Hand-over note after the visit to a builder of car-body welding lines

They build spot-welding and handling cells and want a floor-standing, six-axis heavy-payload industrial arm for tight cells. Their present arms are too long and hit the guarding. They expect to call off 800 a year, and compare bids on price and on hours of standstill.

What they need:
- Payload 160 kg, with the load's centre up to 200 mm ahead of the tool face and 240 mm off its axis.
- Reach 1,573 mm to the wrist centre, with stations all round the arm and no dead sector.
- At least 100°/s on the three main axes and 150°/s on the three wrist axes. Repeatability ±0.1 mm.
- No axis may drop its load when power fails. The main axes need mechanical end stops that hold the loaded arm at full speed.
- Three shifts, 10 to 55 °C, weld spatter and splashing, IP65.
- At most 750 kg, for their lifting gear.
- A failed main-axis motor must come off in the cell without parting the arm.

What it must fit:
- A floor plate 750 mm square, centred on the arm; nothing fixed may overhang it. It has six M20 threads in three pairs at 120°, each pair 75 mm apart and 281 mm out, and 20 mm pins midway in the two rear pairs.
- Tools to ISO 9409-1-125: six M10, one 10 mm pin, centred by an 80 mm boss.
- Their cabinet, with 600 V drives. It sends one motor cable with a size 24B plug and one four-pole M12 data cable.

Works cost should stay near €24,000 without the cabinet.

Our trade is machining iron castings and cutting gears. We cannot finish teeth once they are hard, and have no furnace for aluminium castings; both jobs go out and cost us days.

## Design

**What 160 kg asks of each axis**

1. The load's centre lies up to √(415² + 240²) = 479 mm from the wrist centre, taking 215 mm from there to the tool face. Fully stretched, it is 610 + 713 + 479 = 1,802 mm from the shoulder. The load alone asks 160 × 9.81 × 1.80 = 2.8 kN m there. The arm beyond the shoulder is estimated at 307 kg, centred 0.7 m out, and adds 2.1 kN m.

2. Holding torque against what each joint gives:

| Axis | Needed at rest | Rated / peak |
|---|---|---|
| A1 | none on a level floor | 3.1 / 7.7 kN m |
| A2 | 4.9 kN m | 4.9 / 12 kN m |
| A3 | 1.9 load + 0.7 arm = 2.6 kN m | 3.1 / 7.7 kN m |
| A4, A5 | 0.75 load + 0.04 hand = 0.8 kN m | 0.99 / 2.2 kN m |
| A6 | 160 × 9.81 × 0.24 = 377 N m | 500 / 1,250 N m |

A1 has to accelerate an estimated 1,250 kg m²: 7,700 / 1,250 = 6 rad/s², or 0.35 s to full speed.

**A short arm without a balancer**

3. The shoulder axis sits 250 mm ahead of the turning axis and 450 mm up. The link is 610 mm and the forearm 710 mm long with a 70 mm drop, so reach is 250 + 610 + 713 = 1,573 mm.

4. A balancer would relieve A2, but it would fill the space behind the shoulder into which the link leans back, 55° past upright. A 193:1 reducer on a 30 N m motor nearly carries the load without one, so A2 goes unbalanced, but falls 1 % short at full stretch until the arm is lightened.

5. One link arm stands on one side. A fork would need a second shoulder bearing and would enclose the A2 motor. The reducers have two preloaded angular-contact bearings each, which carry the overhung link.

**Where the wrist motors go**

6. Motors in the hand would put 7.1 kg each at the far end. Motors in a tail behind the elbow would balance the forearm but sweep into the guarding. They go inside the forearm tube. Three 94 mm motors on a 56 mm radius stand 56 × √3 − 94 = 3 mm apart.

7. That 56 mm is also the centre distance of each motor's spur pair: 56 teeth in all, module 2. One pair drives the hollow A4 reducer. The other two drive concentric shafts through it, then mitre gears to A5 and A6. A6 also needs three spur gears along the hand's side, to pass the A5 axis.

**Two motor sizes for six axes**

8. The cost aim decides this. A1 to A3 share one motor (30 N m, 80 N m peak, 4,000 rpm), A4 to A6 another (7 N m, 18 N m peak, 6,000 rpm). A2 and A3 also share their input pinion. Ratios are 180, 193, 181, 181, 187 and 121. A1 runs closest to its motor's limit: 123°/s needs 123 / 6 × 180 = 3,690 rpm.

9. Every motor has a spring-applied brake. At A2 it holds 40 × 193 = 7.7 kN m against 4.9; at A3 40 × 181 = 7.2 against 2.6; at A4 12 × 181 = 2.2 against 0.8.

**A full circle that still ends at a stop**

10. A fixed post 36 mm thick would meet the column's 56 mm nose and block 2 × asin(46 / 302) = 17.5°, a dead sector. So the nose pushes a dog along a 35 mm square bar behind the base. The dog slides 78 mm each way before it meets a polyurethane spring, which puts the stops at about ±186°, just beyond the ±185° range.

11. The spring takes ½ × 80 kN × 37 mm = 1,480 J, if its maker allows 37 of its 80 mm. That stops the stretched arm from √(2 × 1,480 / 1,250) = 1.5 rad/s, as in an overrun while braking, not from a runaway's 2.15. Its buttresses end 349 mm behind the axis, inside the floor plate's 375.

**Eight cables through a turning joint**

12. Cables outside the base would wrap round it over 370°. They lie once round a tray in the base and rise through an 82.5 mm bore in A1, with 1 m free to twist. One 56 mm conduit carries the outer axes' cables over the link arm.

13. Six resolvers need 36 wires, and the data cable has four. A converter board in a sealed box on the column reads them and sends serial data.

**Iron where weight is cheap**

14. Base, skirt, column and link arm are ductile iron: cheap per kilogram, stiff, and our own trade. An aluminium link arm would be lighter, but needs thicker sections and an outside furnace. The forearm housing and front section are aluminium A356, because their mass loads both A2 and A3. Wrist body and swinging housing return to iron, since their walls are thin round the bearings.

**Making**

- Large housings: sand cast. At 800 a year patterns and cores pay, where permanent moulds for such cored shapes would not. They ask for 1° of draft or more, 2 to 3 mm of stock on machined faces, and cores that can stand on prints.
- Forearm housing, front section and gear cheek: heat-treated outside. Cover and converter box stay as cast.
- Gears: 16MnCr5, turned, hobbed or milled, and case-hardened. Teeth are cut 0.05 module thin, so pairs run free after the quench; honing and lapping go out.
- Shafts, pins and sleeves: turned and ground.
- Cable and box brackets, lids and plates: laser-cut sheet, 3.04 or 6.35 mm, with one bend at most.
- Bought: motors, cycloidal reducers, bearings, seals, buffers, connectors.

**Assembly and service**

1. Fit connectors and trailing stop to the base.
2. Bolt the A1 reducer into the skirt, add centre gear and column, and bolt the turntable to the base from below.
3. Press in the cable tube; close the base with the tray.
4. Fit the A2 reducer, the A2 and A1 motors, and the converter box.
5. Hang the link arm, then the forearm housing with its A3 drive.
6. Slide in the front section with the wrist motors and plug them through the hatch.
7. Build the wrist on the bench, bolt it on, then add hand, spur gears and cover.
8. Clamp the conduit, fill the oil, and set zero.

Main motors come out from outside with their pinions. Oil is drained first at A2 and A3.

**Check against the brief**

The model doesn't have the changes called for below yet: it still has the arm at its full weight, the smaller end stops and buffers, and the bare conduit.

- Payload and load centre: A1 and A3 to A6 hold it within rated torque. A2 misses by 1 % at full stretch, 2.83 + 2.11 = 4.94 of 4.9 kN m, so it may hold there only briefly. A dress pack on the forearm would add to that. The limit is the reducer's, which the brake doesn't relieve: before release the arm must lose 7 kg at the elbow, or as much torque elsewhere, and also whatever a stronger A3 stop and the scales add to the estimate. Life of bearings and gears is to be tested.
- Reach: met, 1,573 mm.
- All round: met, ±185°. With the link upright or leaning back, the fully folded forearm can meet the converter box; the controller bars that corner, and keeps the folded arm off column and floor.
- Speed: met; slowest main axis 114°/s against 100, slowest wrist axis 172°/s against 150.
- Repeatability: to be tested.
- Power failure: met; the brakes hold at least 1.5 times the load's torque. Stopping distances are to be tested.
- End stops at full speed: missed. On A1 the payload alone carries ½ × 160 × (2.05 × 2.15)² = 1,550 J, more than the spring takes. The buffers of A2 and A3, too, are meant only for a braking overrun. After a runaway the stop is replaced. Before release A1's nose, dog, bar, springs and buttresses, with their screws, must be enlarged to take at least ½ × 1,250 × 2.15² = 2.9 kJ plus the drive's push, and the buffers of A2 and A3, with the arms, lugs and post behind them, sized for the loaded arm at full speed, its fall included. That may cost A2 and A3 some swing, but A1 no more than 5° each way, or a dead sector opens; its buttresses may go back 26 mm at most, to the floor plate's edge.
- IP65: to be tested.
- Weld spatter: not shown; the bare polyamide conduit needs a sleeve that resists it.
- Heat and three-shift life: A2's motor must hold 4,940 / 193 = 26 of its 30 N m, before losses; its maker must say what it gives at 55 °C. Life must be worked out from the buyer's cycle, then tested.
- Mass: 677 of 750 kg, partly on catalogue masses, so not shown until an arm is weighed with its oil; the larger stops may add 73 kg at most.
- Main-motor change: met, with the arm propped first at A2 and A3, since the brake leaves with the motor. A wrist motor needs the forearm opened.
- Floor plate: met; the farthest fixed point is 349 mm back, and bolt and pin holes match.
- Tool face: threads, pin and bore met. The rim is 140 mm, not the standard's 160, so tools centre only in the bore, and their screws may enter 14 mm at most; the buyer must be asked whether his tools allow both. The strength of the 2.5 mm of steel outside the threads must be worked out.
- Cabinet: met for 600 V motors, 24B and M12 connectors; pin layout and serial protocol are still to be agreed with the buyer.
- Cost: not costed; parts and hours must be added up against €24,000 before release. Shared motors, iron castings and sheet brackets serve it.
- Standstill: hours not known; changes of motors and stops are to be timed.

design.py (build123d, millimetres) builds the pieces and their assembly, and ends with product, the parts list, where each made piece names the folder of its shop programs. Its other words: bodies: what moves as one, the first standing still; joins: how the copies of a body hold; joints: a tree, each at 0 in the pose drawn; stops: copies that meet at the end of a range; couples: gears, screws, belts and cables; cables: drawn only; order: each copy with the way it comes from, and how far; show: about six seconds of the product at work; stands: false if it is held, hung or bolted down; mounted: what a wall, door or bench holds; yearly: how many are made in a year; spec: the ratings, loads, sizes and flows of such a product; drives: what moves each axis; tools: tool points with their payload; tolerances: datums, sizes and fits that matter, by piece. Part 1 of 5:

FILE: design.py
"""Compact six-axis heavy payload industrial arm, 160 kg, 1,573 mm reach."""

import math
from bisect import bisect
from functools import cache
from itertools import accumulate
from typing import NamedTuple

from build123d import *


# ---- Axes and pose
A2_X, A2_Z = 250, 450
LINK_LENGTH = 610
FORE_LENGTH, FORE_DROP = 710, 70
HAND_LENGTH = 215
A1_POSE, LINK_ANGLE, FORE_ANGLE, A4_POSE, A5_POSE = 56, 114, 15.5, 3, 1

HERE, FLIP, SIDE, AHEAD, BEHIND = Pos(), Rot(180, 0, 0), Rot(90, 0, 0), Rot(0, 90, 0), Rot(0, -90, 0)
BASE = Rot(0, 0, -A1_POSE)
SHOULDER = Pos(A2_X, 0, A2_Z) * SIDE  # from here on, z points to the link arm's side
LINK = SHOULDER * Rot(0, 0, LINK_ANGLE)
ELBOW = LINK * Pos(LINK_LENGTH, 0, 0) * Rot(0, 0, FORE_ANGLE - LINK_ANGLE)
CENTRE = ELBOW * Pos(FORE_LENGTH, -FORE_DROP, 0)
WRIST = CENTRE * Rot(A4_POSE, 0, 0)
HAND = WRIST * Rot(0, 0, A5_POSE)

# ---- Fits and threads
PLAY, PRESS, EDGE, LEAD_IN, STOCK, FACE_STOCK = 0.04, 0.02, 0.5, 0.8, 3, 2  # stock: for machining, on the faces of castings
DRAFT, DRAFT_STOCK, PRINT = 1.2, 2, 28  # of the patterns, in degrees; what it adds to a face's stock; how far a core stands out into the mould
SPIGOT_PLAY, KEYED_PLAY = 0.03, 0.02  # a spigot that centres, in a bore of H7; a keyed gear that is slid on and held by a screw
RING_GRIP, GEAR_GRIP, LIP_GRIP = 0.03, 0.03, 0.12  # a needle bearing's cup; a pressed gear; a seal's lip, as a share of its section
BALL_GRIP, BALL_PLAY = 0.01, 0.02  # a ball bearing is pressed on one ring and slides on the other
FINE_EDGE, ROOT_R, SHIM_T, END_PLAY, NIP = 0.3, 1.2, 0.5, 0.1, 0.2  # nip: by which a shaft ends short of what its end screw clamps
DOWELS, DOWEL_LEAD, DOWEL_PLAY, DOWEL_GRIP = {6: 16, 8: 20, 10: 30}, 15, 0.03, 0.02  # ISO 8734 m6, length by diameter; pressed into one piece, and sliding in the other
DIAMOND, PIN_POSITION = (0.4, 0.58), 0.07  # half diagonals of a diamond pin's head, as shares of its diameter; the zone of its holes about their pilot

GAUGE_REACH, GAUGE_GAP, GAUGE_PIN, GAUGE_LUG_T = 45, 2, 4, 18  # a zeroing gauge's pin is pushed out into a notch on the next link
PITCH = {4: 0.7, 5: 0.8, 6: 1, 8: 1.25, 10: 1.5, 12: 1.75, 16: 2, 20: 2.5}
CLEAR = {4: 4.5, 5: 5.5, 6: 6.6, 8: 9, 10: 11, 12: 13.5, 16: 17.5, 20: 22}
HEAD = {4: 7, 5: 8.5, 6: 10, 8: 13, 10: 16, 12: 18, 16: 24}
SOCKET = {4: 3, 5: 4, 6: 5, 8: 6, 10: 8, 12: 10, 16: 14}
BUTTON_HEAD = {5: (9.5, 3), 16: (28, 10)}  # diameter, socket
SHEET_T, BRACKET_T, BEND_R = 3.04, 6.35, 8
O_CORD, O_GROOVE, OIL_THREAD = 2, (2.7, 1.6), (16, 1.5)
TOOLING_D = 6.6  # holes by which the large castings are screwed to the machine's table


class Holes(NamedTuple):
    """Holes that go into a face, whose z points out of the work. A seat is a spot face or counterbore (diameter, height) that ends at the face."""
    face: Location
    spots: list
    d: float
    depth: float
    pitch: float = 0
    blind: bool = False
    seat: tuple = ()
    reamed: bool = False

    def places(self, lift=0):
        return [self.face * Pos(x, y, lift) for x, y in self.spots]


class Seat(NamedTuple):
    """A round or ring-shaped cut from top down to floor, with a lead-in at mouth if a spigot or bearing enters it."""
    face: Location
    d: float
    floor: float
    top: float
    inner: float = 0
    mouth: float = None


class Gear(NamedTuple):
    module: float
    count: int
    z0: float
    z1: float
    shift: float = 0


class Key(NamedTuple):
    """DIN 6885: width and height, length, depth in the shaft. Form A has round ends; form B has square ones, and the round ends of its seat lie beyond them."""
    w: float
    length: float
    sunk: float
    form: str = "A"

    def seat_length(self):
        return self.length + (self.w if self.form == "B" else 0)


class Round(NamedTuple):
    """A turned piece: outside and bore as steps (diameter, from, to), its teeth, its keyseats (key, shaft diameter, middle) and the key of its bore."""
    outside: list
    bore: list = []
    gear: Gear = None
    keyseats: list = []
    keyway: Key = None
    holes: list = []
    edge: float = EDGE
    root: float = 0  # radius at the first shoulder


def polar(r, degrees):
    return r * math.cos(math.radians(degrees)), r * math.sin(math.radians(degrees))


def circle_of(r, count, first=0):
    return [polar(r, first + 360 * k / count) for k in range(count)]


def clusters(r, middles, count, step):
    return [polar(r, middle + step * (k - (count - 1) / 2)) for middle in middles for k in range(count)]


def both_sides(spots):
    return [(x, side * y) for x, y in spots for side in (1, -1)]


def tapped(face, spots, d, depth, blind=True, seat=()):
    return Holes(face, spots, d, depth, PITCH[d], blind, seat)


def dowel_holes(face, spots, d, slides=False):
    return Holes(face, spots, d + (DOWEL_PLAY if slides else -DOWEL_GRIP), DOWELS[d] / 2 + 1, blind=True, reamed=True)


def gauge_thread(gauge):
    return tapped(gauge, [(0, 0)], 12, GAUGE_LUG_T, blind=False)


def notch(face, spot):
    """The hollow in which a zeroing gauge's pin is at its deepest."""
    return Holes(face, [spot], 8, 0.5, blind=True)


def up(z):
    return Pos(0, 0, z)


def down(z):
    return up(z) * FLIP


def spin(angle):
    return Rot(0, 0, angle)


def slope(degrees):
    return math.tan(math.radians(degrees))


def on_draft(x, y, z):
    """A place on a wall that looks along y, and leans back from where it crosses the parting z = 0."""
    return Pos(x, y - abs(z) * slope(DRAFT), z) * Rot(math.copysign(DRAFT, z) - 90, 0, 0)


def flipped(spots):
    return [(x, -y) for x, y in spots]


def o_seat(face, bore, gap=0):
    """The groove for an O-ring of this bore, in a face that stands so far from its mate."""
    return Seat(face, bore + O_CORD + O_GROOVE[0], gap - O_GROOVE[1], 0, bore + O_CORD - O_GROOVE[0])


def oil_ports(frame, r, z, angles, depth, blind=True):
    """Threads for a filler and a drain plug in a barrel."""
    return [Holes(frame * Rot(0, 0, a) * Pos(r, 0, z) * AHEAD, [(0, 0)], OIL_THREAD[0], depth, OIL_THREAD[1], blind) for a in angles]


def oil_ducts(ports, length):
    return [Holes(port.face, port.spots, 9, length, blind=True) for port in ports]


# ---- Servomotors
class Motor(NamedTuple):
    frame: float
    length: float
    pilot: float
    spots: list
    stator: tuple  # outside, bore, from, to
    brake: tuple  # outside, from, to
    resolver: tuple
    shaft: float
    socket: tuple  # keyed bore that the pinion slides into: diameter, depth
    key: Key
    screw: int
    o_ring: float


MAIN_KEY, PINION_KEY, GEAR_KEY, SMALL_KEY = Key(6, 36, 3.5), Key(6, 25, 3.5), Key(5, 12, 3), Key(4, 10, 2.5)
MAIN = Motor(165, 255, 130, circle_of(95, 4, 45), (146, 94, -165, -30), (130, -218, -178), (52, -244, -226), 36, (22, 45), MAIN_KEY, 6, 133)
SLIM = Motor(94, 215, 50, circle_of(32.5, 4, 45), (86, 50, -150, -24), (80, -188, -160), (37, -207, -193), 32, (20, 34), PINION_KEY, 6, 76)
MOTOR_FLANGE, MOTOR_NOTCH, MOTOR_CORNER, MOTOR_PILOT_H = 14, 26, 218, 3.5
POWER_PLUG, SMALL_PLUG = (40, 1.5, 76), (17, 1, 32)  # angled plugs that swivel: thread, pitch, reach of the outlet
MAIN_PAD, SLIM_PAD = MAIN.frame / 2 + 10, -SLIM.length - 8
MAIN_SOCKETS = [Pos(MAIN_PAD, y, -222) * AHEAD for y in (-24, 28)]  # power, resolver
SLIM_SOCKETS = [Pos(0, y, SLIM_PAD) * FLIP for y in (16, -16)]


# ---- Cycloidal reducers: z = 0 is the face that the case is bolted to, +z the output
class Reducer(NamedTuple):
    flange_d: float
    flange: tuple
    body_d: float
    back: float
    nose_d: float
    front: float
    out_d: float
    out: float
    pilot: tuple
    bearing: tuple  # outside, bore, width
    nest: tuple  # room for the input: diameter, from, to
    hollow: float
    case_spots: list
    case_screw: int
    out_spots: list
    out_screw: int
    o_ring: float
    case_pin: tuple  # dowel: radius, angle, diameter
    out_pin: tuple
    out_ring: float = 0  # in the output face, where oil passes through it


OUT_THREAD = {6: 16, 8: 16, 10: 21, 12: 23, 16: 31}
CLUSTERS = (60, 180, 300)
R1 = Reducer(370, (-25, 0), 330, -43, 330, 49, 296, 57, (150, 6), (314, 270, 22), (140, -43, 0), 100, circle_of(176, 18, 10), 12, circle_of(118, 18, 10), 16, 333,
             (177, 20, 10), (118, 40, 10), 190)
R2 = Reducer(320, (0, 44), 262, -27, 262, 80, 234, 87, (98, 8), (250, 210, 22), (30, -27, -18), 0, circle_of(144, 32, 5), 12,
             clusters(106, CLUSTERS, 9, 12) + clusters(81, CLUSTERS, 3, 20), 12, 265, (152, -0.6, 8), (100, 0, 10))
R3 = Reducer(280, (0, 35), 232, -27, 232, 76, 210, 83, (114, 6), (222, 186, 20), (30, -27, -18), 0, circle_of(127, 18, 16), 10,
             clusters(96, CLUSTERS, 7, 14) + clusters(73, CLUSTERS, 2, 22), 12, 235, (127, 26, 8), (90, 0, 10))
R4 = Reducer(222, (0, 36), 184, -24, 184, 36, 186, 61, (72, 6), (172, 140, 16), (54, -24, 20), 40,
             clusters(103, (135, 225), 5, 9) + clusters(103, (27, -27), 3, 9) + clusters(103, (58.5, -58.5), 2, 9), 8,
             clusters(82, (136, 224), 5, 12) + clusters(82, [0], 4, 11) + clusters(82, (62.5, -62.5), 2, 11), 8, 187, (103, 0, 8), (78, 38, 8), 100)  # a driver passes the A5 plate
R5 = Reducer(184, (-18, 0), 152, -34, 152, 29, 132, 34, (76, 5), (144, 118, 12), (34, -28, 39), 0, circle_of(84.5, 20, 9), 8,
             clusters(57, (80, -80), 4, 18) + clusters(57, (26, -26), 2, 18), 10, 153, (84.5, 0, 6), (57, 0, 8), 88)
R6 = Reducer(164, (0, 18), 124, -6, 138, 38, 104, 40, (40, 4), (116, 94, 10), (16, -6, 14), 0, clusters(76, (42, 138, 222, 318), 4, 8.5), 6,
             circle_of(47, 18, 10), 6, 128, (72, 20, 6), (30, 0, 6))
ZERO_SLOT, A4_ZERO, A6_ZERO = (6, 3), 270, polar(63.5, 270)  # A4 is zeroed by a key laid in two slots, A6 by a pin through the flange
R6_FLATS, SEAL_WIDTH = 146, 8
R4_FLATS, R4_FLATS_FROM = 168, 46  # on the A4 carrier and the wrist's flange; the folded hand passes them with its own flats
CRANK_RADIUS, CRANK_D, CRANK_LENGTH, COLLAR = 56, 30, 84, (8, 6, 20)  # collar: what an input's bearing adds to its diameter, its width, and how deep it lies
MOTOR_BEHIND, CRANK_ROOM = 76, 43  # from a main reducer's mounting face to its motor's, and to the floor behind its gears


def case_way(reducer):
    """1 if the flange lies on the output's side of the mounting face."""
    return 1 if reducer.flange[1] else -1


def pin_hole(frame, pin, way, slides=False):
    """The hole for the diamond pin that clocks a joint, in a face that looks along the frame's z or against it; its x points away from the pilot."""
    r, angle, d = pin
    return dowel_holes(frame * spin(angle) * Pos(r, 0, 0) * (HERE if way > 0 else FLIP), [(0, 0)], d, slides)


def case_dowel(frame, reducer):
    return pin_hole(frame, reducer.case_pin, case_way(reducer))


def out_dowel(frame, reducer):
    return pin_hole(frame * up(reducer.out), reducer.out_pin, -1)


# ---- Gearing
BACKLASH = 0.05  # of the module, off each gear: the pairs run free after the quench. Honing the spurs and lapping the mitres in pairs takes 0.02 more
A1_PINION_GEAR, CENTRE_GEAR_TEETH = Gear(2.5, 18, 33, 58), Gear(2.5, 90, 0, 22)
SUN_GEAR, CRANK_GEAR = Gear(2, 14, MOTOR_BEHIND - 42, MOTOR_BEHIND - 27.5, 0.3), Gear(2, 42, -40, -28, -0.3)
A1_REDUCTION, A2_PINS, A3_PINS, A4_REDUCTION, A5_REDUCTION, A6_REDUCTION = 36, 64, 60, 79, 121, 105
A1_DISTANCE, A1_MOTOR_AZIMUTH = 135, 112
WRIST_DISTANCE, WRIST_TEETH, WHEEL_WIDTH = 56, 56, 14  # each spur pair in the forearm has 56 teeth in all
WRIST_PAIRS = {4: (17, -247, 30), 5: (22, -263, 150), 6: (26, -279, 270)}  # pinion's teeth, rear face from the wrist centre, where the motor lies
TRANSFER_GEAR, TRANSFER_DISTANCE = Gear(2, 26, -102, -90), 52
CROSS_X = 2 * TRANSFER_DISTANCE


class Mitre(NamedTuple):
    """A straight mitre gear below its apex: face width, depths of its front and back, hub, bore and key."""
    module: float
    count: int
    face: float
    front: float
    back: float
    hub: float
    bore: float
    key: Key


SMALL_SHAFT = 12  # the grip of its pressed gears comes off their bores, since bearings have to pass over its ends
MITRE_HEIGHTS = [1.3 - 0.25 * k for k in range(11)]  # of a flank over the pitch cone, in modules, from beyond the tip to the root
BIG_MITRE, SMALL_MITRE = Mitre(3, 20, 10, 27, 42, 44, 30, GEAR_KEY), Mitre(2.5, 15, 7, 14, 25, 24, SMALL_SHAFT - GEAR_GRIP, SMALL_KEY)

# ---- Base
BASE_TOP, BASE_RIM_R, BASE_RIM_H, BASE_CEILING = 168, 248, 22, 140
BASE_CONE = [(0, 0), (BASE_RIM_R, 0), (BASE_RIM_R - 1, BASE_RIM_H), (238, BASE_RIM_H + 6), (197, 152), (190, 165), (156, 165), (154, BASE_TOP + STOCK),
             (0, BASE_TOP + STOCK)]
BASE_ROOM = [(0, -STOCK), (218, -STOCK), (216, 26), (178, 126), (160, BASE_CEILING - 2), (0, BASE_CEILING - 2)]
POCKET_R, POCKET_FLOOR, POCKET_SPAN, POCKET_MIDDLES = 194, 30, 30, (42, 78, 282, 318)
FOOT_R, FOOT_HALF, FOOT_H, FLOOR_BOLT_X, FLOOR_BOLT_Y = 310, 66, 25, 281, 37.5
LUG_AZIMUTH, LUG_WIDTH, LUG_STEPS = 101, 30, ((244, 125), (224, 162))
PANEL_X, PANEL_Z, PANEL_LEAN, PANEL_SIZE, PANEL_WINDOW = -240, 75, 3, (96, 216), (62, 188)  # the motor cable's plug and its levers lie under the stop dog
PANEL = Pos(PANEL_X, 0, PANEL_Z) * Rot(0, PANEL_LEAN - 90, 0)
PANEL_SPOTS = both_sides([(-39, 99), (39, 99)]) + [(-39, 0), (39, 0)]
INLET_AT, INLET_SIZE, INLET_CUTOUT, INLET_SPOTS = (-8, 22), (45, 140), (35, 112), both_sides([(-16, 65), (16, 65)])  # bulkhead housing of size 24B
INLET_FLANGE, INLET_DEPTH, DATA_DEPTH, DATA_AT, DATA_THREAD = 4, 45, 15, (0, -72), (16, 1.5)  # M12 panel socket
TUBE_D, TUBE_BORE, TUBE_COLLAR, TUBE_TOP = 90, 82.55, (100, 6), 356
POWER_D, WRIST_POWER_D, SIGNAL_D = 16, 10, 6
TUBE_CABLES = {name: (polar(24, 45 * k), d) for k, (name, d) in enumerate((
    ("A2", POWER_D), ("data", SIGNAL_D), ("A1", POWER_D), ("earth", SIGNAL_D), ("A5", WRIST_POWER_D), ("A3", POWER_D), ("A4", WRIST_POWER_D), ("A6", WRIST_POWER_D)))}
# The harness is clamped to a tray that closes the base from below, and coils on it
TRAY_Z, TRAY_D, TRAY_RIB = 16, 420, (120, 180, 26, 12)  # rib: azimuth, inner radius, width, lower end
TRAY_SPOTS = both_sides([polar(189, POCKET_MIDDLES[0]), polar(189, TRAY_RIB[0])])
TRAY_CLAMP, COIL_PACKING = Pos(-88, 80, 0) * spin(221), 0.75  # packing: how much closer the cables lie than in the holder
# A1 turns more than once round, so its stop trails: the column's nose pushes a dog on slide strips along a bar, until it meets a tube spring before a buttress.
SLIDE = Location(Plane((-302, 0, 134), x_dir=(-1, 0, 0), z_dir=(0, 1, 0)))
GUIDE_BAR, GUIDE_PLAY, GUIDE_HALF, GUIDE_SCREW_Y, SLIDE_TRAVEL = 34.925, 0.475, 248, 233, 78
DOG_SLEEVE, DOG_HORN, DOG_CORE = (86, 66, 116), (56, 88, 36), 30  # width, height, length along the bar
STRIP, TUBE_SPRING = (33, 1.5), (90, 48, 80)  # width and thickness; outside, bore and length
DOG_SQUARE, SPRING_FRONT = GUIDE_BAR + 2 * STRIP[1] + GUIDE_PLAY, SLIDE_TRAVEL + DOG_SLEEVE[2] / 2
GUIDE_PAD, BUTTRESS_TOP, STRUT_TOP, NOTCH_BOSS_TOP = SLIDE.position.Z - GUIDE_BAR / 2, 174, 160, 170
BUTTRESS_X, BUTTRESS_Y = (-349, -238), (SPRING_FRONT + TUBE_SPRING[2] - (SLIDE.position.Z - TUBE_SPRING[0] / 2) * slope(DRAFT), 250)  # at the floor
STRUT = [(-252, 246), (-252, 165), (-162, 84), (-132, 121), (-210, 189), (-210, 228), (-238, 246)]  # ties a buttress to the cone
STRUT_FOOT = [(-222, 236), (-222, 160), (-170, 160), (-196, 236)]  # and to a foot
GUIDE_SPOTS = both_sides([(SLIDE.position.X, GUIDE_SCREW_Y)])
GUIDE_HOLES = Holes(Pos(0, GUIDE_BAR / 2, 0) * Rot(-90, 0, 0), both_sides([(0, GUIDE_SCREW_Y)]), CLEAR[12], GUIDE_BAR)
A1_GAUGE_R, A1_GAUGE_AZIMUTH, A1_ZERO = 250, 120, 23
A1_NOTCH = polar(A1_GAUGE_R, A1_GAUGE_AZIMUTH + A1_ZERO)
DRAIN_AZIMUTH, DRAIN_R, DRAIN_Z, DRAIN_WELL = 120, 204, 150.5, 53.5  # A1's oil leaves between carrier and cable tube, by a duct in the ceiling
FLOOR_BOLT_SPOTS = [tuple(Vector(FLOOR_BOLT_X, side * FLOOR_BOLT_Y).rotate(Axis.Z, a))[:2] for a in (0, 120, 240) for side in (1, -1)]
BASE_SEATS = [Seat(FLIP, 880, 0, STOCK), Seat(down(BASE_CEILING), 2 * 136, 0, 2),
              Seat(down(BASE_CEILING), TUBE_D, BASE_CEILING - BASE_TOP - STOCK, 0, mouth=0),
              Seat(up(BASE_TOP), 2 * 157, 0, STOCK), Seat(up(BASE_TOP), R1.pilot[0], -R1.pilot[1] - 1, 0, mouth=0)]
GUIDE_SEATS = [Seat(Pos(x, y, GUIDE_PAD), 52, 0, BUTTRESS_TOP - GUIDE_PAD) for x, y in GUIDE_SPOTS]
TRAY_SEAT, TRAY_HOLES = Seat(down(TRAY_Z), TRAY_D + 8, 0, TRAY_Z - TRAY_RIB[3]), tapped(down(TRAY_Z), TRAY_SPOTS, 6, 11)
FLOOR_HOLES = Holes(up(FOOT_H), FLOOR_BOLT_SPOTS, CLEAR[20], FOOT_H, seat=(40, 4))
A1_OUT_HOLES = Holes(down(BASE_CEILING), R1.out_spots, CLEAR[16], BASE_TOP - BASE_CEILING)
PANEL_HOLES = tapped(PANEL, PANEL_SPOTS, 6, 12)
A1_OUT_DOWEL = out_dowel(down(BASE_TOP + R1.out), R1)
BASE_EARTH = tapped(down(BASE_CEILING), both_sides([(-88, 14)]), 6, 13)  # on the bare, machined ceiling
A1_DRAIN, = oil_ports(HERE, DRAIN_R, DRAIN_Z, [DRAIN_AZIMUTH], 14)
BASE_HOLES = [FLOOR_HOLES, A1_OUT_HOLES, PANEL_HOLES, A1_OUT_DOWEL, BASE_EARTH, TRAY_HOLES, tapped(up(GUIDE_PAD), GUIDE_SPOTS, 12, 24),
              Holes(up(FOOT_H + FACE_STOCK), circle_of(FLOOR_BOLT_X, 3)[1:], 20, FOOT_H + FACE_STOCK, reamed=True),  # for the floor plate's two locating pins
              notch(up(NOTCH_BOSS_TOP), A1_NOTCH),
              A1_DRAIN, Holes(A1_DRAIN.face, [(0, 0)], 13.5, DRAIN_R - DRAIN_WELL, blind=True),
              Holes(up(BASE_TOP - R1.pilot[1] - 1), [polar(DRAIN_WELL, DRAIN_AZIMUTH)], 12, 8, blind=True)]

# ---- Skirt and A1 stop
SKIRT_R, SKIRT_NECK_R, SKIRT_BOTTOM, SKIRT_UNDER, SKIRT_TOP, A1_SEAT_Z, SKIRT_BORE = 228, 195, 170, 198, 270, 225, 374
NOTCHES, NOTCH_WIDTH, NOTCH_TOP, NOTCH_R = 18, 28, 231, 199
SKIRT_SPOTS = circle_of(214, NOTCHES)
STOP_SPOTS = clusters(214, [0], 3, 360 / NOTCHES)
STOP_R, STOP_SPAN, STOP_T, STOP_NOSE = (200, 236), 57, 20, (302, SKIRT_UNDER + STOCK, 23, 56)  # nose: x, z, radius, length
SKIRT_TOOLING = Holes(down(SKIRT_BOTTOM), circle_of(175, 6), TOOLING_D, A1_SEAT_Z + STOCK - SKIRT_BOTTOM)
NECK_PLUG_HOLES = tapped(SKIRT_TOOLING.face, SKIRT_TOOLING.spots, 8, 14)  # set screws close the tooling holes against the oil
COLUMN_RING = 390
SKIRT_GROOVE = o_seat(up(SKIRT_TOP), COLUMN_RING)
SKIRT_SEATS = [Seat(up(SKIRT_TOP), 2 * SKIRT_R + 6, 0, STOCK), Seat(up(SKIRT_TOP), SKIRT_BORE, A1_SEAT_Z - SKIRT_TOP, 0, mouth=0),
               Seat(up(A1_SEAT_Z), R1.body_d, -R1.front - 1, 0, mouth=0), Seat(down(SKIRT_UNDER), 2 * SKIRT_R + 6, 0, STOCK, 2 * SKIRT_NECK_R + 4)]
A1_CASE, A1_GAUGE = down(A1_SEAT_Z), spin(A1_GAUGE_AZIMUTH) * Pos(A1_GAUGE_R, 0, NOTCH_BOSS_TOP + GAUGE_GAP + GAUGE_REACH)
COLUMN_PIN = (214, 190, 10)
A1_CASE_DOWEL, COLUMN_DOWEL = case_dowel(A1_CASE, R1), pin_hole(up(SKIRT_TOP), COLUMN_PIN, 1)
SKIRT_HOLES = [Holes(down(SKIRT_UNDER), SKIRT_SPOTS, CLEAR[12], SKIRT_TOP - SKIRT_UNDER), tapped(up(A1_SEAT_Z), R1.case_spots, 12, 24), NECK_PLUG_HOLES, A1_CASE_DOWEL, COLUMN_DOWEL,
               gauge_thread(A1_GAUGE)]
STOP_ARM = [(222, 64, 177, 203), (240, 48, 177, 207), (262, 33, 179, 214), (284, 26, 181, 220), (STOP_NOSE[0], 24, 182, 220)]  # place, half width, bottom, top
STOP_SEATS = [Seat(up(SKIRT_UNDER), 2 * STOP_R[1] + 6, 0, 4 * STOCK)]
STOP_HOLES = [Holes(down(SKIRT_UNDER - STOP_T), STOP_SPOTS, CLEAR[12], STOP_T, seat=(20, 3))]

# ---- Column
DECK_TOP, A1_MOTOR_Z, CENTRE_GEAR_Z, COLUMN_SPIGOT = 352, 355, 298, 5
COLUMN_PARTING, SPIGOT_CAST = 296, SKIRT_TOP - COLUMN_SPIGOT - STOCK
DECK = [(0, SPIGOT_CAST), (SKIRT_BORE / 2 + 3, SPIGOT_CAST), (SKIRT_BORE / 2 + 4, SKIRT_TOP - STOCK), (SKIRT_R, SKIRT_TOP - STOCK), (SKIRT_R + 0.6, COLUMN_PARTING),
        (226, 300), (210, 306), (186, 338), (140, DECK_TOP), (0, DECK_TOP)]
GEAR_ROOM = [(0, SPIGOT_CAST - PRINT), (169.8, SPIGOT_CAST - PRINT), (170.6, SPIGOT_CAST), (170, 292), (128, 328), (100, 332), (0, 332)]
MOTOR_BOSS = (14, 323.5)  # closes the A1 motor's inner screw holes from below, over the centre gear: radius, end
A2_SEAT, BARREL_R, BARREL_FAR, MOTOR_RECESS_R = 85, 161, -12, 126
WALL_Y, WALL_T, WALL_RIM, PANEL_DEPTH = 100, 42, 16, 11
WALL = [(-117, 300), (-113, 457), (-45, 515), (190, 596), (A2_X, A2_Z), (195, 300)]
WALL_PANEL = [(-113 + WALL_RIM, 372), (-113 + WALL_RIM, 450), (-37, 501), (84, 542), (56, 372)]
GUSSET, GUSSET_Y = [(78, 335), (190, 300), (A2_X, A2_Z), (104, 490)], -14  # from the wall to here
BUFFER, BUFFER_Z, BUFFER_R = (52, 36, 10, 14, 20), 140, 192  # diameter, length, its stud's, and the radius of its edge
BUFFER_ARM = [(-110, -160, 30, 16), (-30, -176, 26, 14), (40, -181, 23, 17), (70, -180, 24, 21)]  # its middle about A2, half width, half height
BUFFER_WEB = [(-66, -150), (-62, -177), (-30, -186), (62, -200), (72, -160), (50, -140)], (52, BUFFER_Z)  # ties the front buffer to the barrel: outline about A2, from and to
LINK_LUG, LINK_LUG_D = (BUFFER_R, 134), 48  # on the link arm, between the buffers
FRONT_BUFFER = SHOULDER * Rot(0, 0, -65) * Pos(BUFFER_R, 0, BUFFER_Z) * Rot(-90, 0, 0)
REAR_BUFFER = SHOULDER * Rot(0, 0, 165) * Pos(BUFFER_R, 0, BUFFER_Z) * Rot(90, 0, 0)
A2_GAUGE = SHOULDER * spin(100) * Pos(BUFFER_R, 0, LINK_LUG[1] - GAUGE_GAP - GAUGE_REACH) * FLIP
A1_MOTOR = Pos(*polar(A1_DISTANCE, A1_MOTOR_AZIMUTH), A1_MOTOR_Z) * Rot(0, 0, A1_MOTOR_AZIMUTH + 180)
A2_CASE, A2_MOTOR = SHOULDER * up(A2_SEAT), SHOULDER * up(A2_SEAT - MOTOR_BEHIND) * Rot(0, 0, 162)
LOOP_BRACKET, LOOP_SPOTS = Pos(-50, -SKIRT_R - 2, 318) * SIDE, [(-20, -23), (46, -23)]
LOOP_SEAT = Seat(LOOP_BRACKET * Pos(12, -22, 0), 126, 0, STOCK + 1)
REAR_PLATE, REAR_SPOTS = Pos(-190, -WALL_Y, 465) * SIDE, [(56, 0), (56, -30)]
BOX_BRACKET, BOX_FOOT_SPOTS = Pos(-222, 35, 345) * Rot(0, 0, 90), [(-28, -30), (28, -30)]
SEAL_D, SEAL_H, SEAL_Z = 110, 12, 334
HOLDER_Z, HOLDER_R, HOLDER_BORE, HOLDER_SPOTS = 366, 49, 76, [polar(64, 180), polar(64, 320)]  # grips the harness on the column, over the cable tube
LUG_TOP, LIFTING_SPOTS, LUG_SCREW = 330, [polar(244, 212), polar(244, 148)], 25  # a screw of this length closes each lug's thread
LIFTING_HOLES = [tapped(up(LUG_TOP), LIFTING_SPOTS, 16, 34, blind=False), tapped(A2_CASE * up(STOCK) * on_draft(0, BARREL_R + 1, -56), [(0, 0)], 16, 28)]  # for three eyebolts
BUFFER_ARM_THREAD = tapped(SHOULDER * up(BUFFER_Z + BUFFER_ARM[1][2]), [(-20, -177)], 6, 12)  # for a user's fittings
A2_CASE_DOWEL, COLUMN_PIN_HOLE = case_dowel(A2_CASE, R2), pin_hole(up(SKIRT_TOP), COLUMN_PIN, -1, True)
WALL_HOLE = Holes(Pos(0, -WALL_Y + PANEL_DEPTH, 0) * SIDE, [(-62, 444)], CLEAR[8], WALL_T - PANEL_DEPTH)
COLUMN_SEATS = [Seat(down(SKIRT_TOP), 2 * SKIRT_R + 6, 0, COLUMN_SPIGOT + STOCK, SKIRT_BORE - SPIGOT_PLAY), Seat(down(SEAL_Z), SEAL_D, -SEAL_H, 3),
                Seat(down(SEAL_Z), TUBE_D + 4, SEAL_Z - DECK_TOP - 1, -SEAL_H),
                Seat(A1_MOTOR, MOTOR_CORNER + 6, 0, STOCK), Seat(A1_MOTOR, MAIN.pilot, -MOTOR_PILOT_H - 1, 0, mouth=0),
                Seat(A2_CASE, 2 * BARREL_R + 4, 0, STOCK), Seat(A2_CASE, R2.body_d, R2.back - 2, 0, mouth=0),
                Seat(A2_MOTOR * FLIP, MOTOR_CORNER + 6, 0, STOCK), Seat(A2_MOTOR * FLIP, MAIN.pilot, CRANK_ROOM - MOTOR_BEHIND - 1, 0, mouth=0)]
SPIGOT_END = Seat(down(SKIRT_TOP - COLUMN_SPIGOT), SKIRT_BORE + 8, 0, STOCK)  # faced, 3 clear of the heads of the A1 case screws
EARTH_HOLES = tapped(up(DECK_TOP + 6), [(-105, -25), (-105, 5)], 6, 13)
A1_OIL = Holes(up(DECK_TOP), [polar(85, 15), polar(85, 205), (0, -120)], OIL_THREAD[0], 24, OIL_THREAD[1])
A2_OIL = oil_ports(SHOULDER, BARREL_R - 1, 42, (128, -58), 14)
COLUMN_HOLES = [tapped(down(SKIRT_TOP), SKIRT_SPOTS, 12, 21), tapped(A1_MOTOR, MAIN.spots, 10, 19), tapped(A2_CASE, R2.case_spots, 12, 24),
                tapped(A2_MOTOR * FLIP, MAIN.spots, 10, 19),
                tapped(LOOP_BRACKET, LOOP_SPOTS, 10, 19), tapped(REAR_PLATE, REAR_SPOTS, 8, 16), tapped(BOX_BRACKET, BOX_FOOT_SPOTS, 10, 18),
                tapped(FRONT_BUFFER, [(0, 0)], 10, 17), tapped(REAR_BUFFER, [(0, 0)], 10, 17), gauge_thread(A2_GAUGE), A1_OIL, *A2_OIL,
                *oil_ducts(A2_OIL, 62), WALL_HOLE, EARTH_HOLES, tapped(up(HOLDER_Z), HOLDER_SPOTS, 8, 16), *LIFTING_HOLES, BUFFER_ARM_THREAD]

# ---- Link arm: rows of place along it, half width, inner face, outer face
LINK_PARTING, LINK_WALL = 216, 13
LINK_ROWS = [(-146, 17, 190, 223), (-140, 45, 182, 226), (-124, 79, 177, 232), (-95, 112, 175, 243), (-50, 138, 175, 258), (0, 147, 175, 274), (50, 141, 175, 294),
             (100, 126, 176, 311), (150, 113, 184, 320), (220, 103, 198, 324), (300, 98, 205, 324), (380, 98, 205, 321), (450, 104, 204, 316), (520, 120, 200, 308),
             (575, 133, 198, 299), (610, 136, 198, 293), (655, 128, 198, 286), (700, 102, 198, 278), (728, 68, 199, 270), (741, 37, 202, 260), (745, 15, 206, 248)]
A3_SEAT = 112
SHOULDER_FACE, ELBOW_FACE, SHOULDER_FLOOR, ELBOW_FLOOR = A2_SEAT + R2.out, A3_SEAT + R3.out, 199, 230
SHOULDER_RECESS, ELBOW_RECESS, CHANNEL_FLOOR, CHANNEL_HALF = 119, 109, 268, 42
LINK_BOSSES, LINK_BOSS_TOP = both_sides([(198, 67), (356, 60)]), 328
CLAMP_X, CLAMP_PAD, CLAMP_SCREWS = (145, 410), 283, both_sides([(29, 12)])
CLAMP_PLATE, CLAMP_PLATE_X, CLAMP_PLATE_AT = (98, 58), 18, Pos(CLAMP_X[1], 0, CLAMP_PAD - SHEET_T)
LINK_EARTH = tapped(CLAMP_PLATE_AT, both_sides([(57, 20)]), 6, 13)
A3_BUFFER, A3_STOP_R, A3_BUFFER_Z, A3_LUG_Z = (50, 60, 10, 14, 8), 165, 170, 145
A3_LUG_ANGLE, A3_LUG_TOE, POST_TOE = 198.5, 18.5, 22.1  # toe: by which the faces of lug and post are turned from their middle
A3_LUG = Pos(LINK_LENGTH, 0, 0) * spin(A3_LUG_ANGLE)
A3_BUFFERS = [A3_LUG * spin(side * A3_LUG_TOE) * Pos(A3_STOP_R, -side * A3_BUFFER[1] / 2, A3_BUFFER_Z) * Rot(-side * (90 + DRAFT), 0, 0) for side in (1, -1)]
CORE_HOLES, CORE_HOLE_D = (255, 345), 44
ELBOW_HUB = Pos(LINK_LENGTH, 0, 0) * Rot(0, 0, -15)
LINK_TOOLING = Holes(up(CHANNEL_FLOOR), both_sides([(228, 24), (300, 24), (368, 24)]), TOOLING_D, 74)
LINK_SEATS = [Seat(down(SHOULDER_FACE), 2 * 134, 0, STOCK), Seat(down(SHOULDER_FACE), R2.pilot[0], -36, 0, mouth=0),
              Seat(ELBOW_HUB * down(ELBOW_FACE), 2 * 124, 0, STOCK), Seat(ELBOW_HUB * down(ELBOW_FACE), R3.pilot[0], -43, 0, mouth=0)]
A2_OUT_HOLES = Holes(up(SHOULDER_FLOOR), R2.out_spots, CLEAR[12], SHOULDER_FLOOR - SHOULDER_FACE, seat=(20, 6))
A3_OUT_HOLES = Holes(ELBOW_HUB * up(ELBOW_FLOOR), R3.out_spots, CLEAR[12], ELBOW_FLOOR - ELBOW_FACE, seat=(20, 6))
A2_OUT_DOWEL, A3_OUT_DOWEL = out_dowel(up(A2_SEAT), R2), out_dowel(ELBOW_HUB * up(A3_SEAT), R3)
LINK_HOLES = [A2_OUT_HOLES, A3_OUT_HOLES, tapped(up(LINK_BOSS_TOP), LINK_BOSSES, 8, 12), tapped(Pos(CLAMP_X[0], 0, CLAMP_PAD), CLAMP_SCREWS, 8, 16),
              tapped(CLAMP_PLATE_AT, CLAMP_SCREWS, 8, 13), LINK_EARTH, A2_OUT_DOWEL, A3_OUT_DOWEL,
              notch(down(LINK_LUG[1]), (LINK_LUG[0], 0)), notch(A3_LUG * down(A3_LUG_Z), (A3_STOP_R, 0)),
              *(tapped(place, [(0, 0)], A3_BUFFER[2], 15) for place in A3_BUFFERS)]

# ---- Forearm: rows of place along it, bottom, top, far side, near side
FORE_SEAM, FRONT_SEAM, FRONT_SPIGOT, FORE_WALL, DIAPHRAGM = 403, 510, (216, 6), 11, 22  # spigot
FORE_FACE, FRONT_GAP = FORE_SEAM - FRONT_SPIGOT[1], 0.4  # the front section seats on the diaphragm; the seam outside stays open by a gap
FORE_ROWS = [(10, -132, 60, -38, 80), (50, -160, 90, -62, 98), (100, -178, 84, -92, 110), (150, -188, 66, -112, 118), (200, -192, 57, -121, 122),
             (280, -193, 53, -123, 123),
             (340, -191, 51, -121, 121), (FORE_SEAM + STOCK, -189, 49, -119, 119)]
ELBOW_R, ELBOW_FAR = 141, -40
A3_CASE, A3_MOTOR = up(A3_SEAT), up(A3_SEAT - MOTOR_BEHIND)
MOUTH = Pos(FORE_FACE, -FORE_DROP, 0) * AHEAD
WRIST_MOTOR_SPOTS = {axis: polar(WRIST_DISTANCE, pair[2]) for axis, pair in WRIST_PAIRS.items()}
FRONT_SPOTS, FRONT_PIN = clusters(79.5, (90, 210, 330), 2, 17) + circle_of(63, 3, 90), (98, 210, 10)  # between the motors
HOOD, HOOD_R, HOOD_TOP, HOOD_PORT_D, SPOUT = 283, 31, 92, 36, (23, 33)  # spout: radius, reach
HOOD_PORT_Y, COLLAR_ROOM = 70, 43
HOOD_PORT = Pos(HOOD, HOOD_PORT_Y, 0) * Rot(0, -40, 0)  # where the wrist's cables go in
HOOD_CABLES = {f"A{axis} {kind}": (polar(r, 120 * axis + turn), d) for axis in WRIST_PAIRS for kind, r, turn, d in (("power", 7.5, -30, WRIST_POWER_D), ("resolver", 12, 30, SIGNAL_D))}
LOAD_BOSS, EARTH_BOSS = (122, 146, 36), (232, 63, -45)
FORE_BOSSES = [(356, -38, 128), (358, -132, 120), (310, -30, 130), (64, -141, 86)]
FORE_RIBS = [([(268, 44), (301, -36), (319, -29), (294, 46)], 112), ([(126, 34), (126, -16), (162, -16), (162, 34)], 111)]  # beside the hood, and up to the stop post: outline, top
STOP_POST, POST_TOP, POST_FOOT = spin(26), 195, ((128, 195), 52, 138)  # foot: from and to along the radius, half width, top
POST_WINDOW = [(31, -10), (31, 92), (6, 122)]  # half of the room between its legs
A3_ZERO = 70
A3_GAUGE = spin(A3_LUG_ANGLE + A3_ZERO) * Pos(A3_STOP_R, 0, A3_LUG_Z - GAUGE_GAP - GAUGE_REACH) * FLIP
HATCH, HATCH_R, HAND_HOLE, HATCH_RING, HATCH_SPOTS = Pos(200, -82, -130) * FLIP, 85, 132, 139, circle_of(78, 6)  # opens on the wrist motors' plugs
HATCH_WAY = [(164, -70, -60), (176, -96, -105), (176, -96, -220)]

VENT_SPOT, VENT_THREAD, SEAM_RING = (0, 48), (12, 1.5), 224
ARCH_BRACKET, ARCH_SPOTS, ARCH_BOSS = Pos(238, -6, 130), [(-16, -24), (38, -44)], 29  # its bosses go on inside, and close the holes
FORE_SEATS = [Seat(A3_CASE, 2 * ELBOW_R + 4, 0, STOCK), Seat(A3_CASE, R3.body_d, R3.back - 2, 0, mouth=0),
              Seat(A3_MOTOR * FLIP, MOTOR_CORNER + 4, 0, STOCK), Seat(A3_MOTOR * FLIP, MAIN.pilot, CRANK_ROOM - MOTOR_BEHIND - 1, 0, mouth=0),
              Seat(MOUTH, 244, FRONT_SPIGOT[1], FRONT_SPIGOT[1] + STOCK), Seat(MOUTH, FRONT_SPIGOT[0], 0, FRONT_SPIGOT[1], mouth=FRONT_SPIGOT[1])]
GATE_PAD = Seat(Pos(335, -FORE_DROP, 0) * down(-120), 40, 0, 14)  # where the sprue stood
A3_OIL = oil_ports(HERE, ELBOW_R - 1, 72, (126, 226), 14)
FORE_EARTH = tapped(on_draft(*EARTH_BOSS), [(0, 0)], 6, 13)
HATCH_SEAT, HATCH_GROOVE, SEAM_GROOVE = Seat(HATCH, 2 * HATCH_R + 4, 0, FACE_STOCK), o_seat(HATCH, HATCH_RING), o_seat(MOUTH * up(FRONT_SPIGOT[1]), SEAM_RING, FRONT_GAP)
HATCH_HOLES, A3_CASE_DOWEL, FRONT_DOWEL = tapped(HATCH, HATCH_SPOTS, 6, 11), case_dowel(A3_CASE, R3), pin_hole(MOUTH, FRONT_PIN, 1)
FORE_HOLES = [tapped(A3_CASE, R3.case_spots, 10, 23), tapped(A3_MOTOR * FLIP, MAIN.spots, 10, 19), tapped(MOUTH, FRONT_SPOTS, 10, DIAPHRAGM, blind=False),
              HATCH_HOLES, gauge_thread(A3_GAUGE), tapped(on_draft(*LOAD_BOSS), [(0, 0)], 16, 32),
              tapped(ARCH_BRACKET, ARCH_SPOTS, 8, 16), *(tapped(up(z), [(x, y)], 8, 10) for x, y, z in FORE_BOSSES), *A3_OIL, *oil_ducts(A3_OIL, 42), FORE_EARTH]

# ---- Forearm front section, from its rear face
FRONT_LENGTH, FRONT_R, FRONT_FLOOR, FRONT_ROOM_R = FRONT_SEAM - FORE_FACE, (119, 114), 23, 89.5
FRONT_SPIGOT_R = (FRONT_SPIGOT[0] - SPIGOT_PLAY) / 2
FRONT_OUTSIDE = [(FRONT_SPIGOT_R - EDGE, 0), (FRONT_SPIGOT_R, EDGE), (FRONT_SPIGOT_R, FRONT_SPIGOT[1] + FRONT_GAP),
                 (FRONT_R[0] - EDGE, FRONT_SPIGOT[1] + FRONT_GAP), (FRONT_R[0], FRONT_SPIGOT[1] + FRONT_GAP + EDGE), (FRONT_R[1], FRONT_LENGTH - 1),
                 (FRONT_R[1] - 1, FRONT_LENGTH)]
FRONT_SEATS = [Seat(up(FRONT_LENGTH), R4.body_d, R4.back - 2, 0, mouth=0),
               *(Seat(Pos(x, y, 0) * FLIP, SLIM.pilot, -FRONT_FLOOR - 3, 0, mouth=0) for x, y in WRIST_MOTOR_SPOTS.values())]
FRONT_HOLES = Holes(up(FRONT_FLOOR), FRONT_SPOTS, CLEAR[10], FRONT_FLOOR, seat=(19, 6))
WRIST_MOTOR_HOLES = [Holes(Pos(x, y, FRONT_FLOOR) * Rot(0, 0, WRIST_PAIRS[axis][2]), SLIM.spots, CLEAR[5], FRONT_FLOOR, seat=(9.5, 6))
                     for axis, (x, y) in WRIST_MOTOR_SPOTS.items()]
A4_CASE_HOLES = tapped(up(FRONT_LENGTH), R4.case_spots, 8, 21)
A4_CASE_DOWEL, FRONT_PIN_HOLE = case_dowel(up(FRONT_LENGTH), R4), pin_hole(HERE, FRONT_PIN, -1, True)
WRIST_OIL = oil_ports(HERE, 117, 50, (45, -45), 29, blind=False)  # the wrist's gear rooms are open to each other and share their oil

# ---- Wrist body, about the wrist centre
A4_SEAT = FRONT_SEAM - FORE_LENGTH
WRIST_REAR, WRIST_FLANGE_T, HEAD_R, HEAD_TOP, PLATE_R, PLATE_Z = A4_SEAT + R4.out, 19, 46, 48, 70, (-72, -55)
FLANGE_FRONT, SCREW_FACE_D = WRIST_REAR + WRIST_FLANGE_T, 148
NECK = [(0, WRIST_REAR), (70, WRIST_REAR), (70, FLANGE_FRONT + 1), (64, FLANGE_FRONT + 3), (53, -106), (46, -40), (44, 0), (0, 0)]
A5_BUFFER, A5_BUFFER_FOOT, A5_BUFFER_LEAN, A5_RAMP = (34, 18, 8, 10, 3), (-107.5, 64), 45, 40  # on a ramp each side of the neck
A5_BUFFERS = [side * Pos(*A5_BUFFER_FOOT, 0) * spin(A5_BUFFER_LEAN) * AHEAD for side in (HERE, FLIP)]
NECK_BORE, NECK_SHOULDER, HEAD_ROOM_R, TRUNNION_D = 72, -55, 36, 50
NECK_THROAT, MITRE_ROOM_D = (67, -49), 70  # the large mitre gear passes a bored throat and runs in a cored chamber
TRUNNION_SPOTS, TRUNNION_RING, TRUNNION_PIN = circle_of(38, 6, 30), 56, (38, 0, 6)
WRIST_GROOVE = o_seat(up(HEAD_TOP), TRUNNION_RING)
WRIST_SEATS = [Seat(Pos(WRIST_REAR, 0, 0) * BEHIND, R4.out_d + 6, 0, STOCK + DRAFT_STOCK),
               Seat(Pos(WRIST_REAR, 0, 0) * BEHIND, NECK_BORE + BALL_PLAY, WRIST_REAR - NECK_SHOULDER, 0, mouth=0),
               Seat(down(PLATE_Z[0]), 2 * PLATE_R + 6, 0, STOCK + DRAFT_STOCK), Seat(down(PLATE_Z[0]), R5.pilot[0], -R5.pilot[1] - 1, 0, mouth=0),
               Seat(up(HEAD_TOP), 2 * HEAD_R + 4, 0, STOCK + DRAFT_STOCK), Seat(up(HEAD_TOP), TRUNNION_D, -17, 0, mouth=0),
               Seat(Pos(NECK_SHOULDER, 0, 0) * BEHIND, NECK_THROAT[0], NECK_SHOULDER - NECK_THROAT[1] - 0.5, 0),
               Seat(Pos(FLANGE_FRONT, 0, 0) * AHEAD, R4.out_d + 6, 0, STOCK + DRAFT_STOCK, SCREW_FACE_D)]
A4_OUT_HOLES = Holes(WRIST_SEATS[-1].face, R4.out_spots, CLEAR[8], WRIST_FLANGE_T)
A5_OUT_HOLES = Holes(up(PLATE_Z[1]), R5.out_spots, CLEAR[10], PLATE_Z[1] - PLATE_Z[0], seat=(17.5, 4))

A4_OUT_DOWEL, A5_OUT_DOWEL, TRUNNION_DOWEL = out_dowel(Pos(A4_SEAT, 0, 0) * AHEAD, R4), out_dowel(up(PLATE_Z[0] - R5.out), R5), pin_hole(up(HEAD_TOP), TRUNNION_PIN, 1)
TRUNNION_THREADS, A5_BUFFER_THREADS = tapped(up(HEAD_TOP), TRUNNION_SPOTS, 6, 10), [tapped(place, [(0, 0)], A5_BUFFER[2], 11) for place in A5_BUFFERS]
A5_JACKING = tapped(down(PLATE_Z[0]), both_sides([polar(64, 44)]), 4, 20, blind=False)  # screws in these push the hand off its pilot
WRIST_HOLES = [A4_OUT_HOLES, A5_OUT_HOLES, A5_JACKING, A4_OUT_DOWEL, A5_OUT_DOWEL, TRUNNION_DOWEL, TRUNNION_THREADS, *A5_BUFFER_THREADS]

# ---- Swing housing, gear cheek and cover
A6_SEAT, RING_R, RING_Z, CHEEK_Z = 160, 92, (-106, -76), (74, 102)
# Half of the head's side view. Its flank meets a buffer at 120.8 degrees; metal meets metal at 123.5, after 5 of the buffer's stroke
SWING_HEAD = [(73, 0), (76, 18), (88, 33), (102, 39), (142, 49), (154, R6_FLATS / 2), (A6_SEAT + 10, R6_FLATS / 2)]
SWING_ROOM_R, SLEEVE_D, SLEEVE_FOOT = 24.5, 48, 34
BRIDGE = [(10, 90), (50, 92), (91, 72), (126, 55), (150, 42)]  # half of the web from the head to the A5 ring
CHEEK_SPOTS = both_sides([(118, 33), (139, 36), (143, 12)])
A5_CASE, A6_CASE = up(RING_Z[0]), Pos(A6_SEAT, 0, 0) * AHEAD
SWING_SEATS = [Seat(A5_CASE * FLIP, 2 * RING_R + 4, 0, STOCK + DRAFT_STOCK), Seat(A5_CASE * FLIP, R5.nose_d, RING_Z[0] - RING_Z[1] - 1, 0, mouth=0),
               Seat(A6_CASE, 200, 0, STOCK + DRAFT_STOCK), Seat(A6_CASE, R6.body_d, R6.back - 1, 0, mouth=0),
               Seat(Pos(CROSS_X + 15, 0, CHEEK_Z[0]), 170, 0, STOCK + DRAFT_STOCK), Seat(Pos(CROSS_X, 0, CHEEK_Z[0]), SLEEVE_D, SLEEVE_FOOT - CHEEK_Z[0], 0, mouth=0)]
A5_CASE_DOWEL, A6_CASE_DOWEL = case_dowel(A5_CASE, R5), case_dowel(A6_CASE, R6)
A6_THROUGH = sorted(R6.case_spots, key=lambda spot: abs(spot[1]))[-4:]  # beside the flats the rim is thin, and the threads pass through it, outside the O-ring
SWING_HOLES = [tapped(A5_CASE * FLIP, R5.case_spots, 8, 15), tapped(A6_CASE, [spot for spot in R6.case_spots if spot not in A6_THROUGH], 6, 9),
               tapped(A6_CASE, A6_THROUGH, 6, 13, blind=False), tapped(up(CHEEK_Z[0]), CHEEK_SPOTS, 8, 17), A5_CASE_DOWEL, A6_CASE_DOWEL]
# The A6 room has a filler at its far end, and a drain and vent on the flank
A6_OIL = [*oil_ports(Pos(CROSS_X + 2, 0, 0) * AHEAD, -RING_Z[0] - 2, 0, [0], 14), *oil_ports(Pos(142, 0, 30), 47.5, 0, [104], 14)]
OVAL_X, OVAL_AXES, OVAL_FRONT = 12, (74, 69), [(89, 62), (146, 49), (162, 36), (166, 0)]
COVER_RINGS, COVER_HOLLOW, COVER_SEAT, COVER_PLUG_Z = [(-FACE_STOCK, 1.015), (6, 0.985), (11, 0.92), (16, 0.72), (19, 0.36)], 10, 4, 15.5  # height and scale of each outline
COVER_SPOTS, COVER_GAUGE = both_sides([(-40, 32), (20, 59), (89, 52), (152, 29)]), Pos(-42, 0, CHEEK_Z[1] + 8)
GEAR_FLOOR, GEAR_POCKET_R, SWING_BEARING, SLEEVE_RING = 88, 31, (72, 50, 12), 53
SEAL_BOSS_R, SEAL_BOSS_SHIFT, SEAL_BOSS_Z, TRUNNION_TOP, TRUNNION_R = 48, 3, CHEEK_Z[0] - SEAL_WIDTH - 0.5, COVER_GAUGE.position.Z - GAUGE_REACH - 0.5, 47
COVER_PINS = [(-12, 50), (55, -54)]  # a round pin, and a diamond pin that is relieved along the line to it
CHEEK_GROOVE = o_seat(Pos(CROSS_X, 0, CHEEK_Z[0]) * FLIP, SLEEVE_RING)
CHEEK_SEATS = [Seat(Pos(TRANSFER_DISTANCE, 0, CHEEK_Z[1]), 250, 0, FACE_STOCK), Seat(Pos(CROSS_X + 22, 0, CHEEK_Z[0]) * FLIP, 146, 0, FACE_STOCK),
               Seat(down(SEAL_BOSS_Z), 2 * (SEAL_BOSS_R + SEAL_BOSS_SHIFT) + 4, 0, FACE_STOCK),
               Seat(down(SEAL_BOSS_Z), SWING_BEARING[0] + BALL_PLAY, SEAL_BOSS_Z - CHEEK_Z[0] - SWING_BEARING[2], 0, mouth=0),
               Seat(Pos(CROSS_X, 0, CHEEK_Z[0]) * FLIP, SLEEVE_D, -SWING_BEARING[2] - 3, 0, mouth=0),
               Seat(up(CHEEK_Z[1]), 2 * GEAR_POCKET_R, SWING_BEARING[2] + CHEEK_Z[0] - CHEEK_Z[1] - 1, 0),  # a sleeve presses the bearing's inner ring home through here
               *(Seat(Pos(k * TRANSFER_DISTANCE, 0, CHEEK_Z[1]), 2 * GEAR_POCKET_R, GEAR_FLOOR - CHEEK_Z[1], 0) for k in (1, 2))]
CHEEK_SCREW_HOLES = Holes(up(GEAR_FLOOR), CHEEK_SPOTS, CLEAR[8], GEAR_FLOOR - CHEEK_Z[0], seat=(14.5, CHEEK_Z[1] - GEAR_FLOOR))
IDLER_HOLE = Holes(up(GEAR_FLOOR), [(TRANSFER_DISTANCE, 0)], SMALL_SHAFT, GEAR_FLOOR - CHEEK_Z[0] + FACE_STOCK, reamed=True)
COVER_DOWELS = dowel_holes(up(CHEEK_Z[1]), COVER_PINS, 6)
COVER_LINE = math.degrees(math.atan2(COVER_PINS[1][1] - COVER_PINS[0][1], COVER_PINS[1][0] - COVER_PINS[0][0]))
CHEEK_HOLES = [CHEEK_SCREW_HOLES, IDLER_HOLE, tapped(up(CHEEK_Z[1]), COVER_SPOTS, 6, 14), COVER_DOWELS,
               Holes(up(CHEEK_Z[1]), [(COVER_GAUGE.position.X, 0)], CLEAR[GAUGE_PIN], CHEEK_Z[1] - SEAL_BOSS_Z)]
COVER_SEATS = [Seat(Pos(TRANSFER_DISTANCE, 0, CHEEK_Z[1]) * FLIP, 250, 0, FACE_STOCK)]  # closed with flange sealant
COVER_SCREW_HOLES = Holes(up(CHEEK_Z[1] + COVER_SEAT), COVER_SPOTS, CLEAR[6], COVER_SEAT, seat=(16, 14))
COVER_HOLES = [COVER_SCREW_HOLES, Holes(up(CHEEK_Z[1] + COVER_PLUG_Z), [(0, 0)], 16, 7, 1.5, seat=(26, 5)),
               tapped(COVER_GAUGE, [(0, 0)], 12, 8, blind=False, seat=(22, 10)), dowel_holes(down(CHEEK_Z[1]), flipped(COVER_PINS), 6, True)]

# ---- Tool flange: threads, dowel hole and centring bore of ISO 9409-1-125-6-M10, in a rim of 140; tools centre in the bore, and their screws enter 14 at most
FLANGE_D, FLANGE_T, FLANGE_CIRCLE, FLANGE_BORE = 140, HAND_LENGTH - A6_SEAT - R6.out, 125, 80
FLANGE_SCREW_HOLES = Holes(up(8), R6.out_spots, CLEAR[6], 8, seat=(11, FLANGE_T - 8))
TOOL_FLANGE = Round([(FLANGE_D, 0, FLANGE_T)], [(R6.pilot[0], 0, FLANGE_T - 8), (FLANGE_BORE, FLANGE_T - 8, FLANGE_T)],
                    holes=[FLANGE_SCREW_HOLES, tapped(up(FLANGE_T), circle_of(FLANGE_CIRCLE / 2, 6, 120), 10, FLANGE_T, blind=False),
                           Holes(up(FLANGE_T), [polar(FLANGE_CIRCLE / 2, 90)], 10, 10, blind=True, reamed=True),
                           Holes(up(FLANGE_T - 8), [polar(*R6.out_pin[:2])], R6.out_pin[2] - DOWEL_GRIP, FLANGE_T - 8, reamed=True), Holes(up(FLANGE_T), [A6_ZERO], 6, FLANGE_T, reamed=True)])

# ---- Shafts and wheels; those of the wrist lie below the apex of their mitre gear
PINION_GRIP, NECK_BEARING, CROSS_BEARING, NEEDLES, TUBE_NEEDLES = 58, (72, 35, 17), (28, 12, 8), (20, 14, 12), (37, 30, 12)
CROSS_FRONT, CROSS_REAR, CROSS_SHOULDER, SPACER_BORE, WASHER_T = -34, -86, 16, 12.1, 2
CROSS_SEAT, NEEDLE_SEAT = CROSS_BEARING[0] + BALL_PLAY, NEEDLES[0] - RING_GRIP
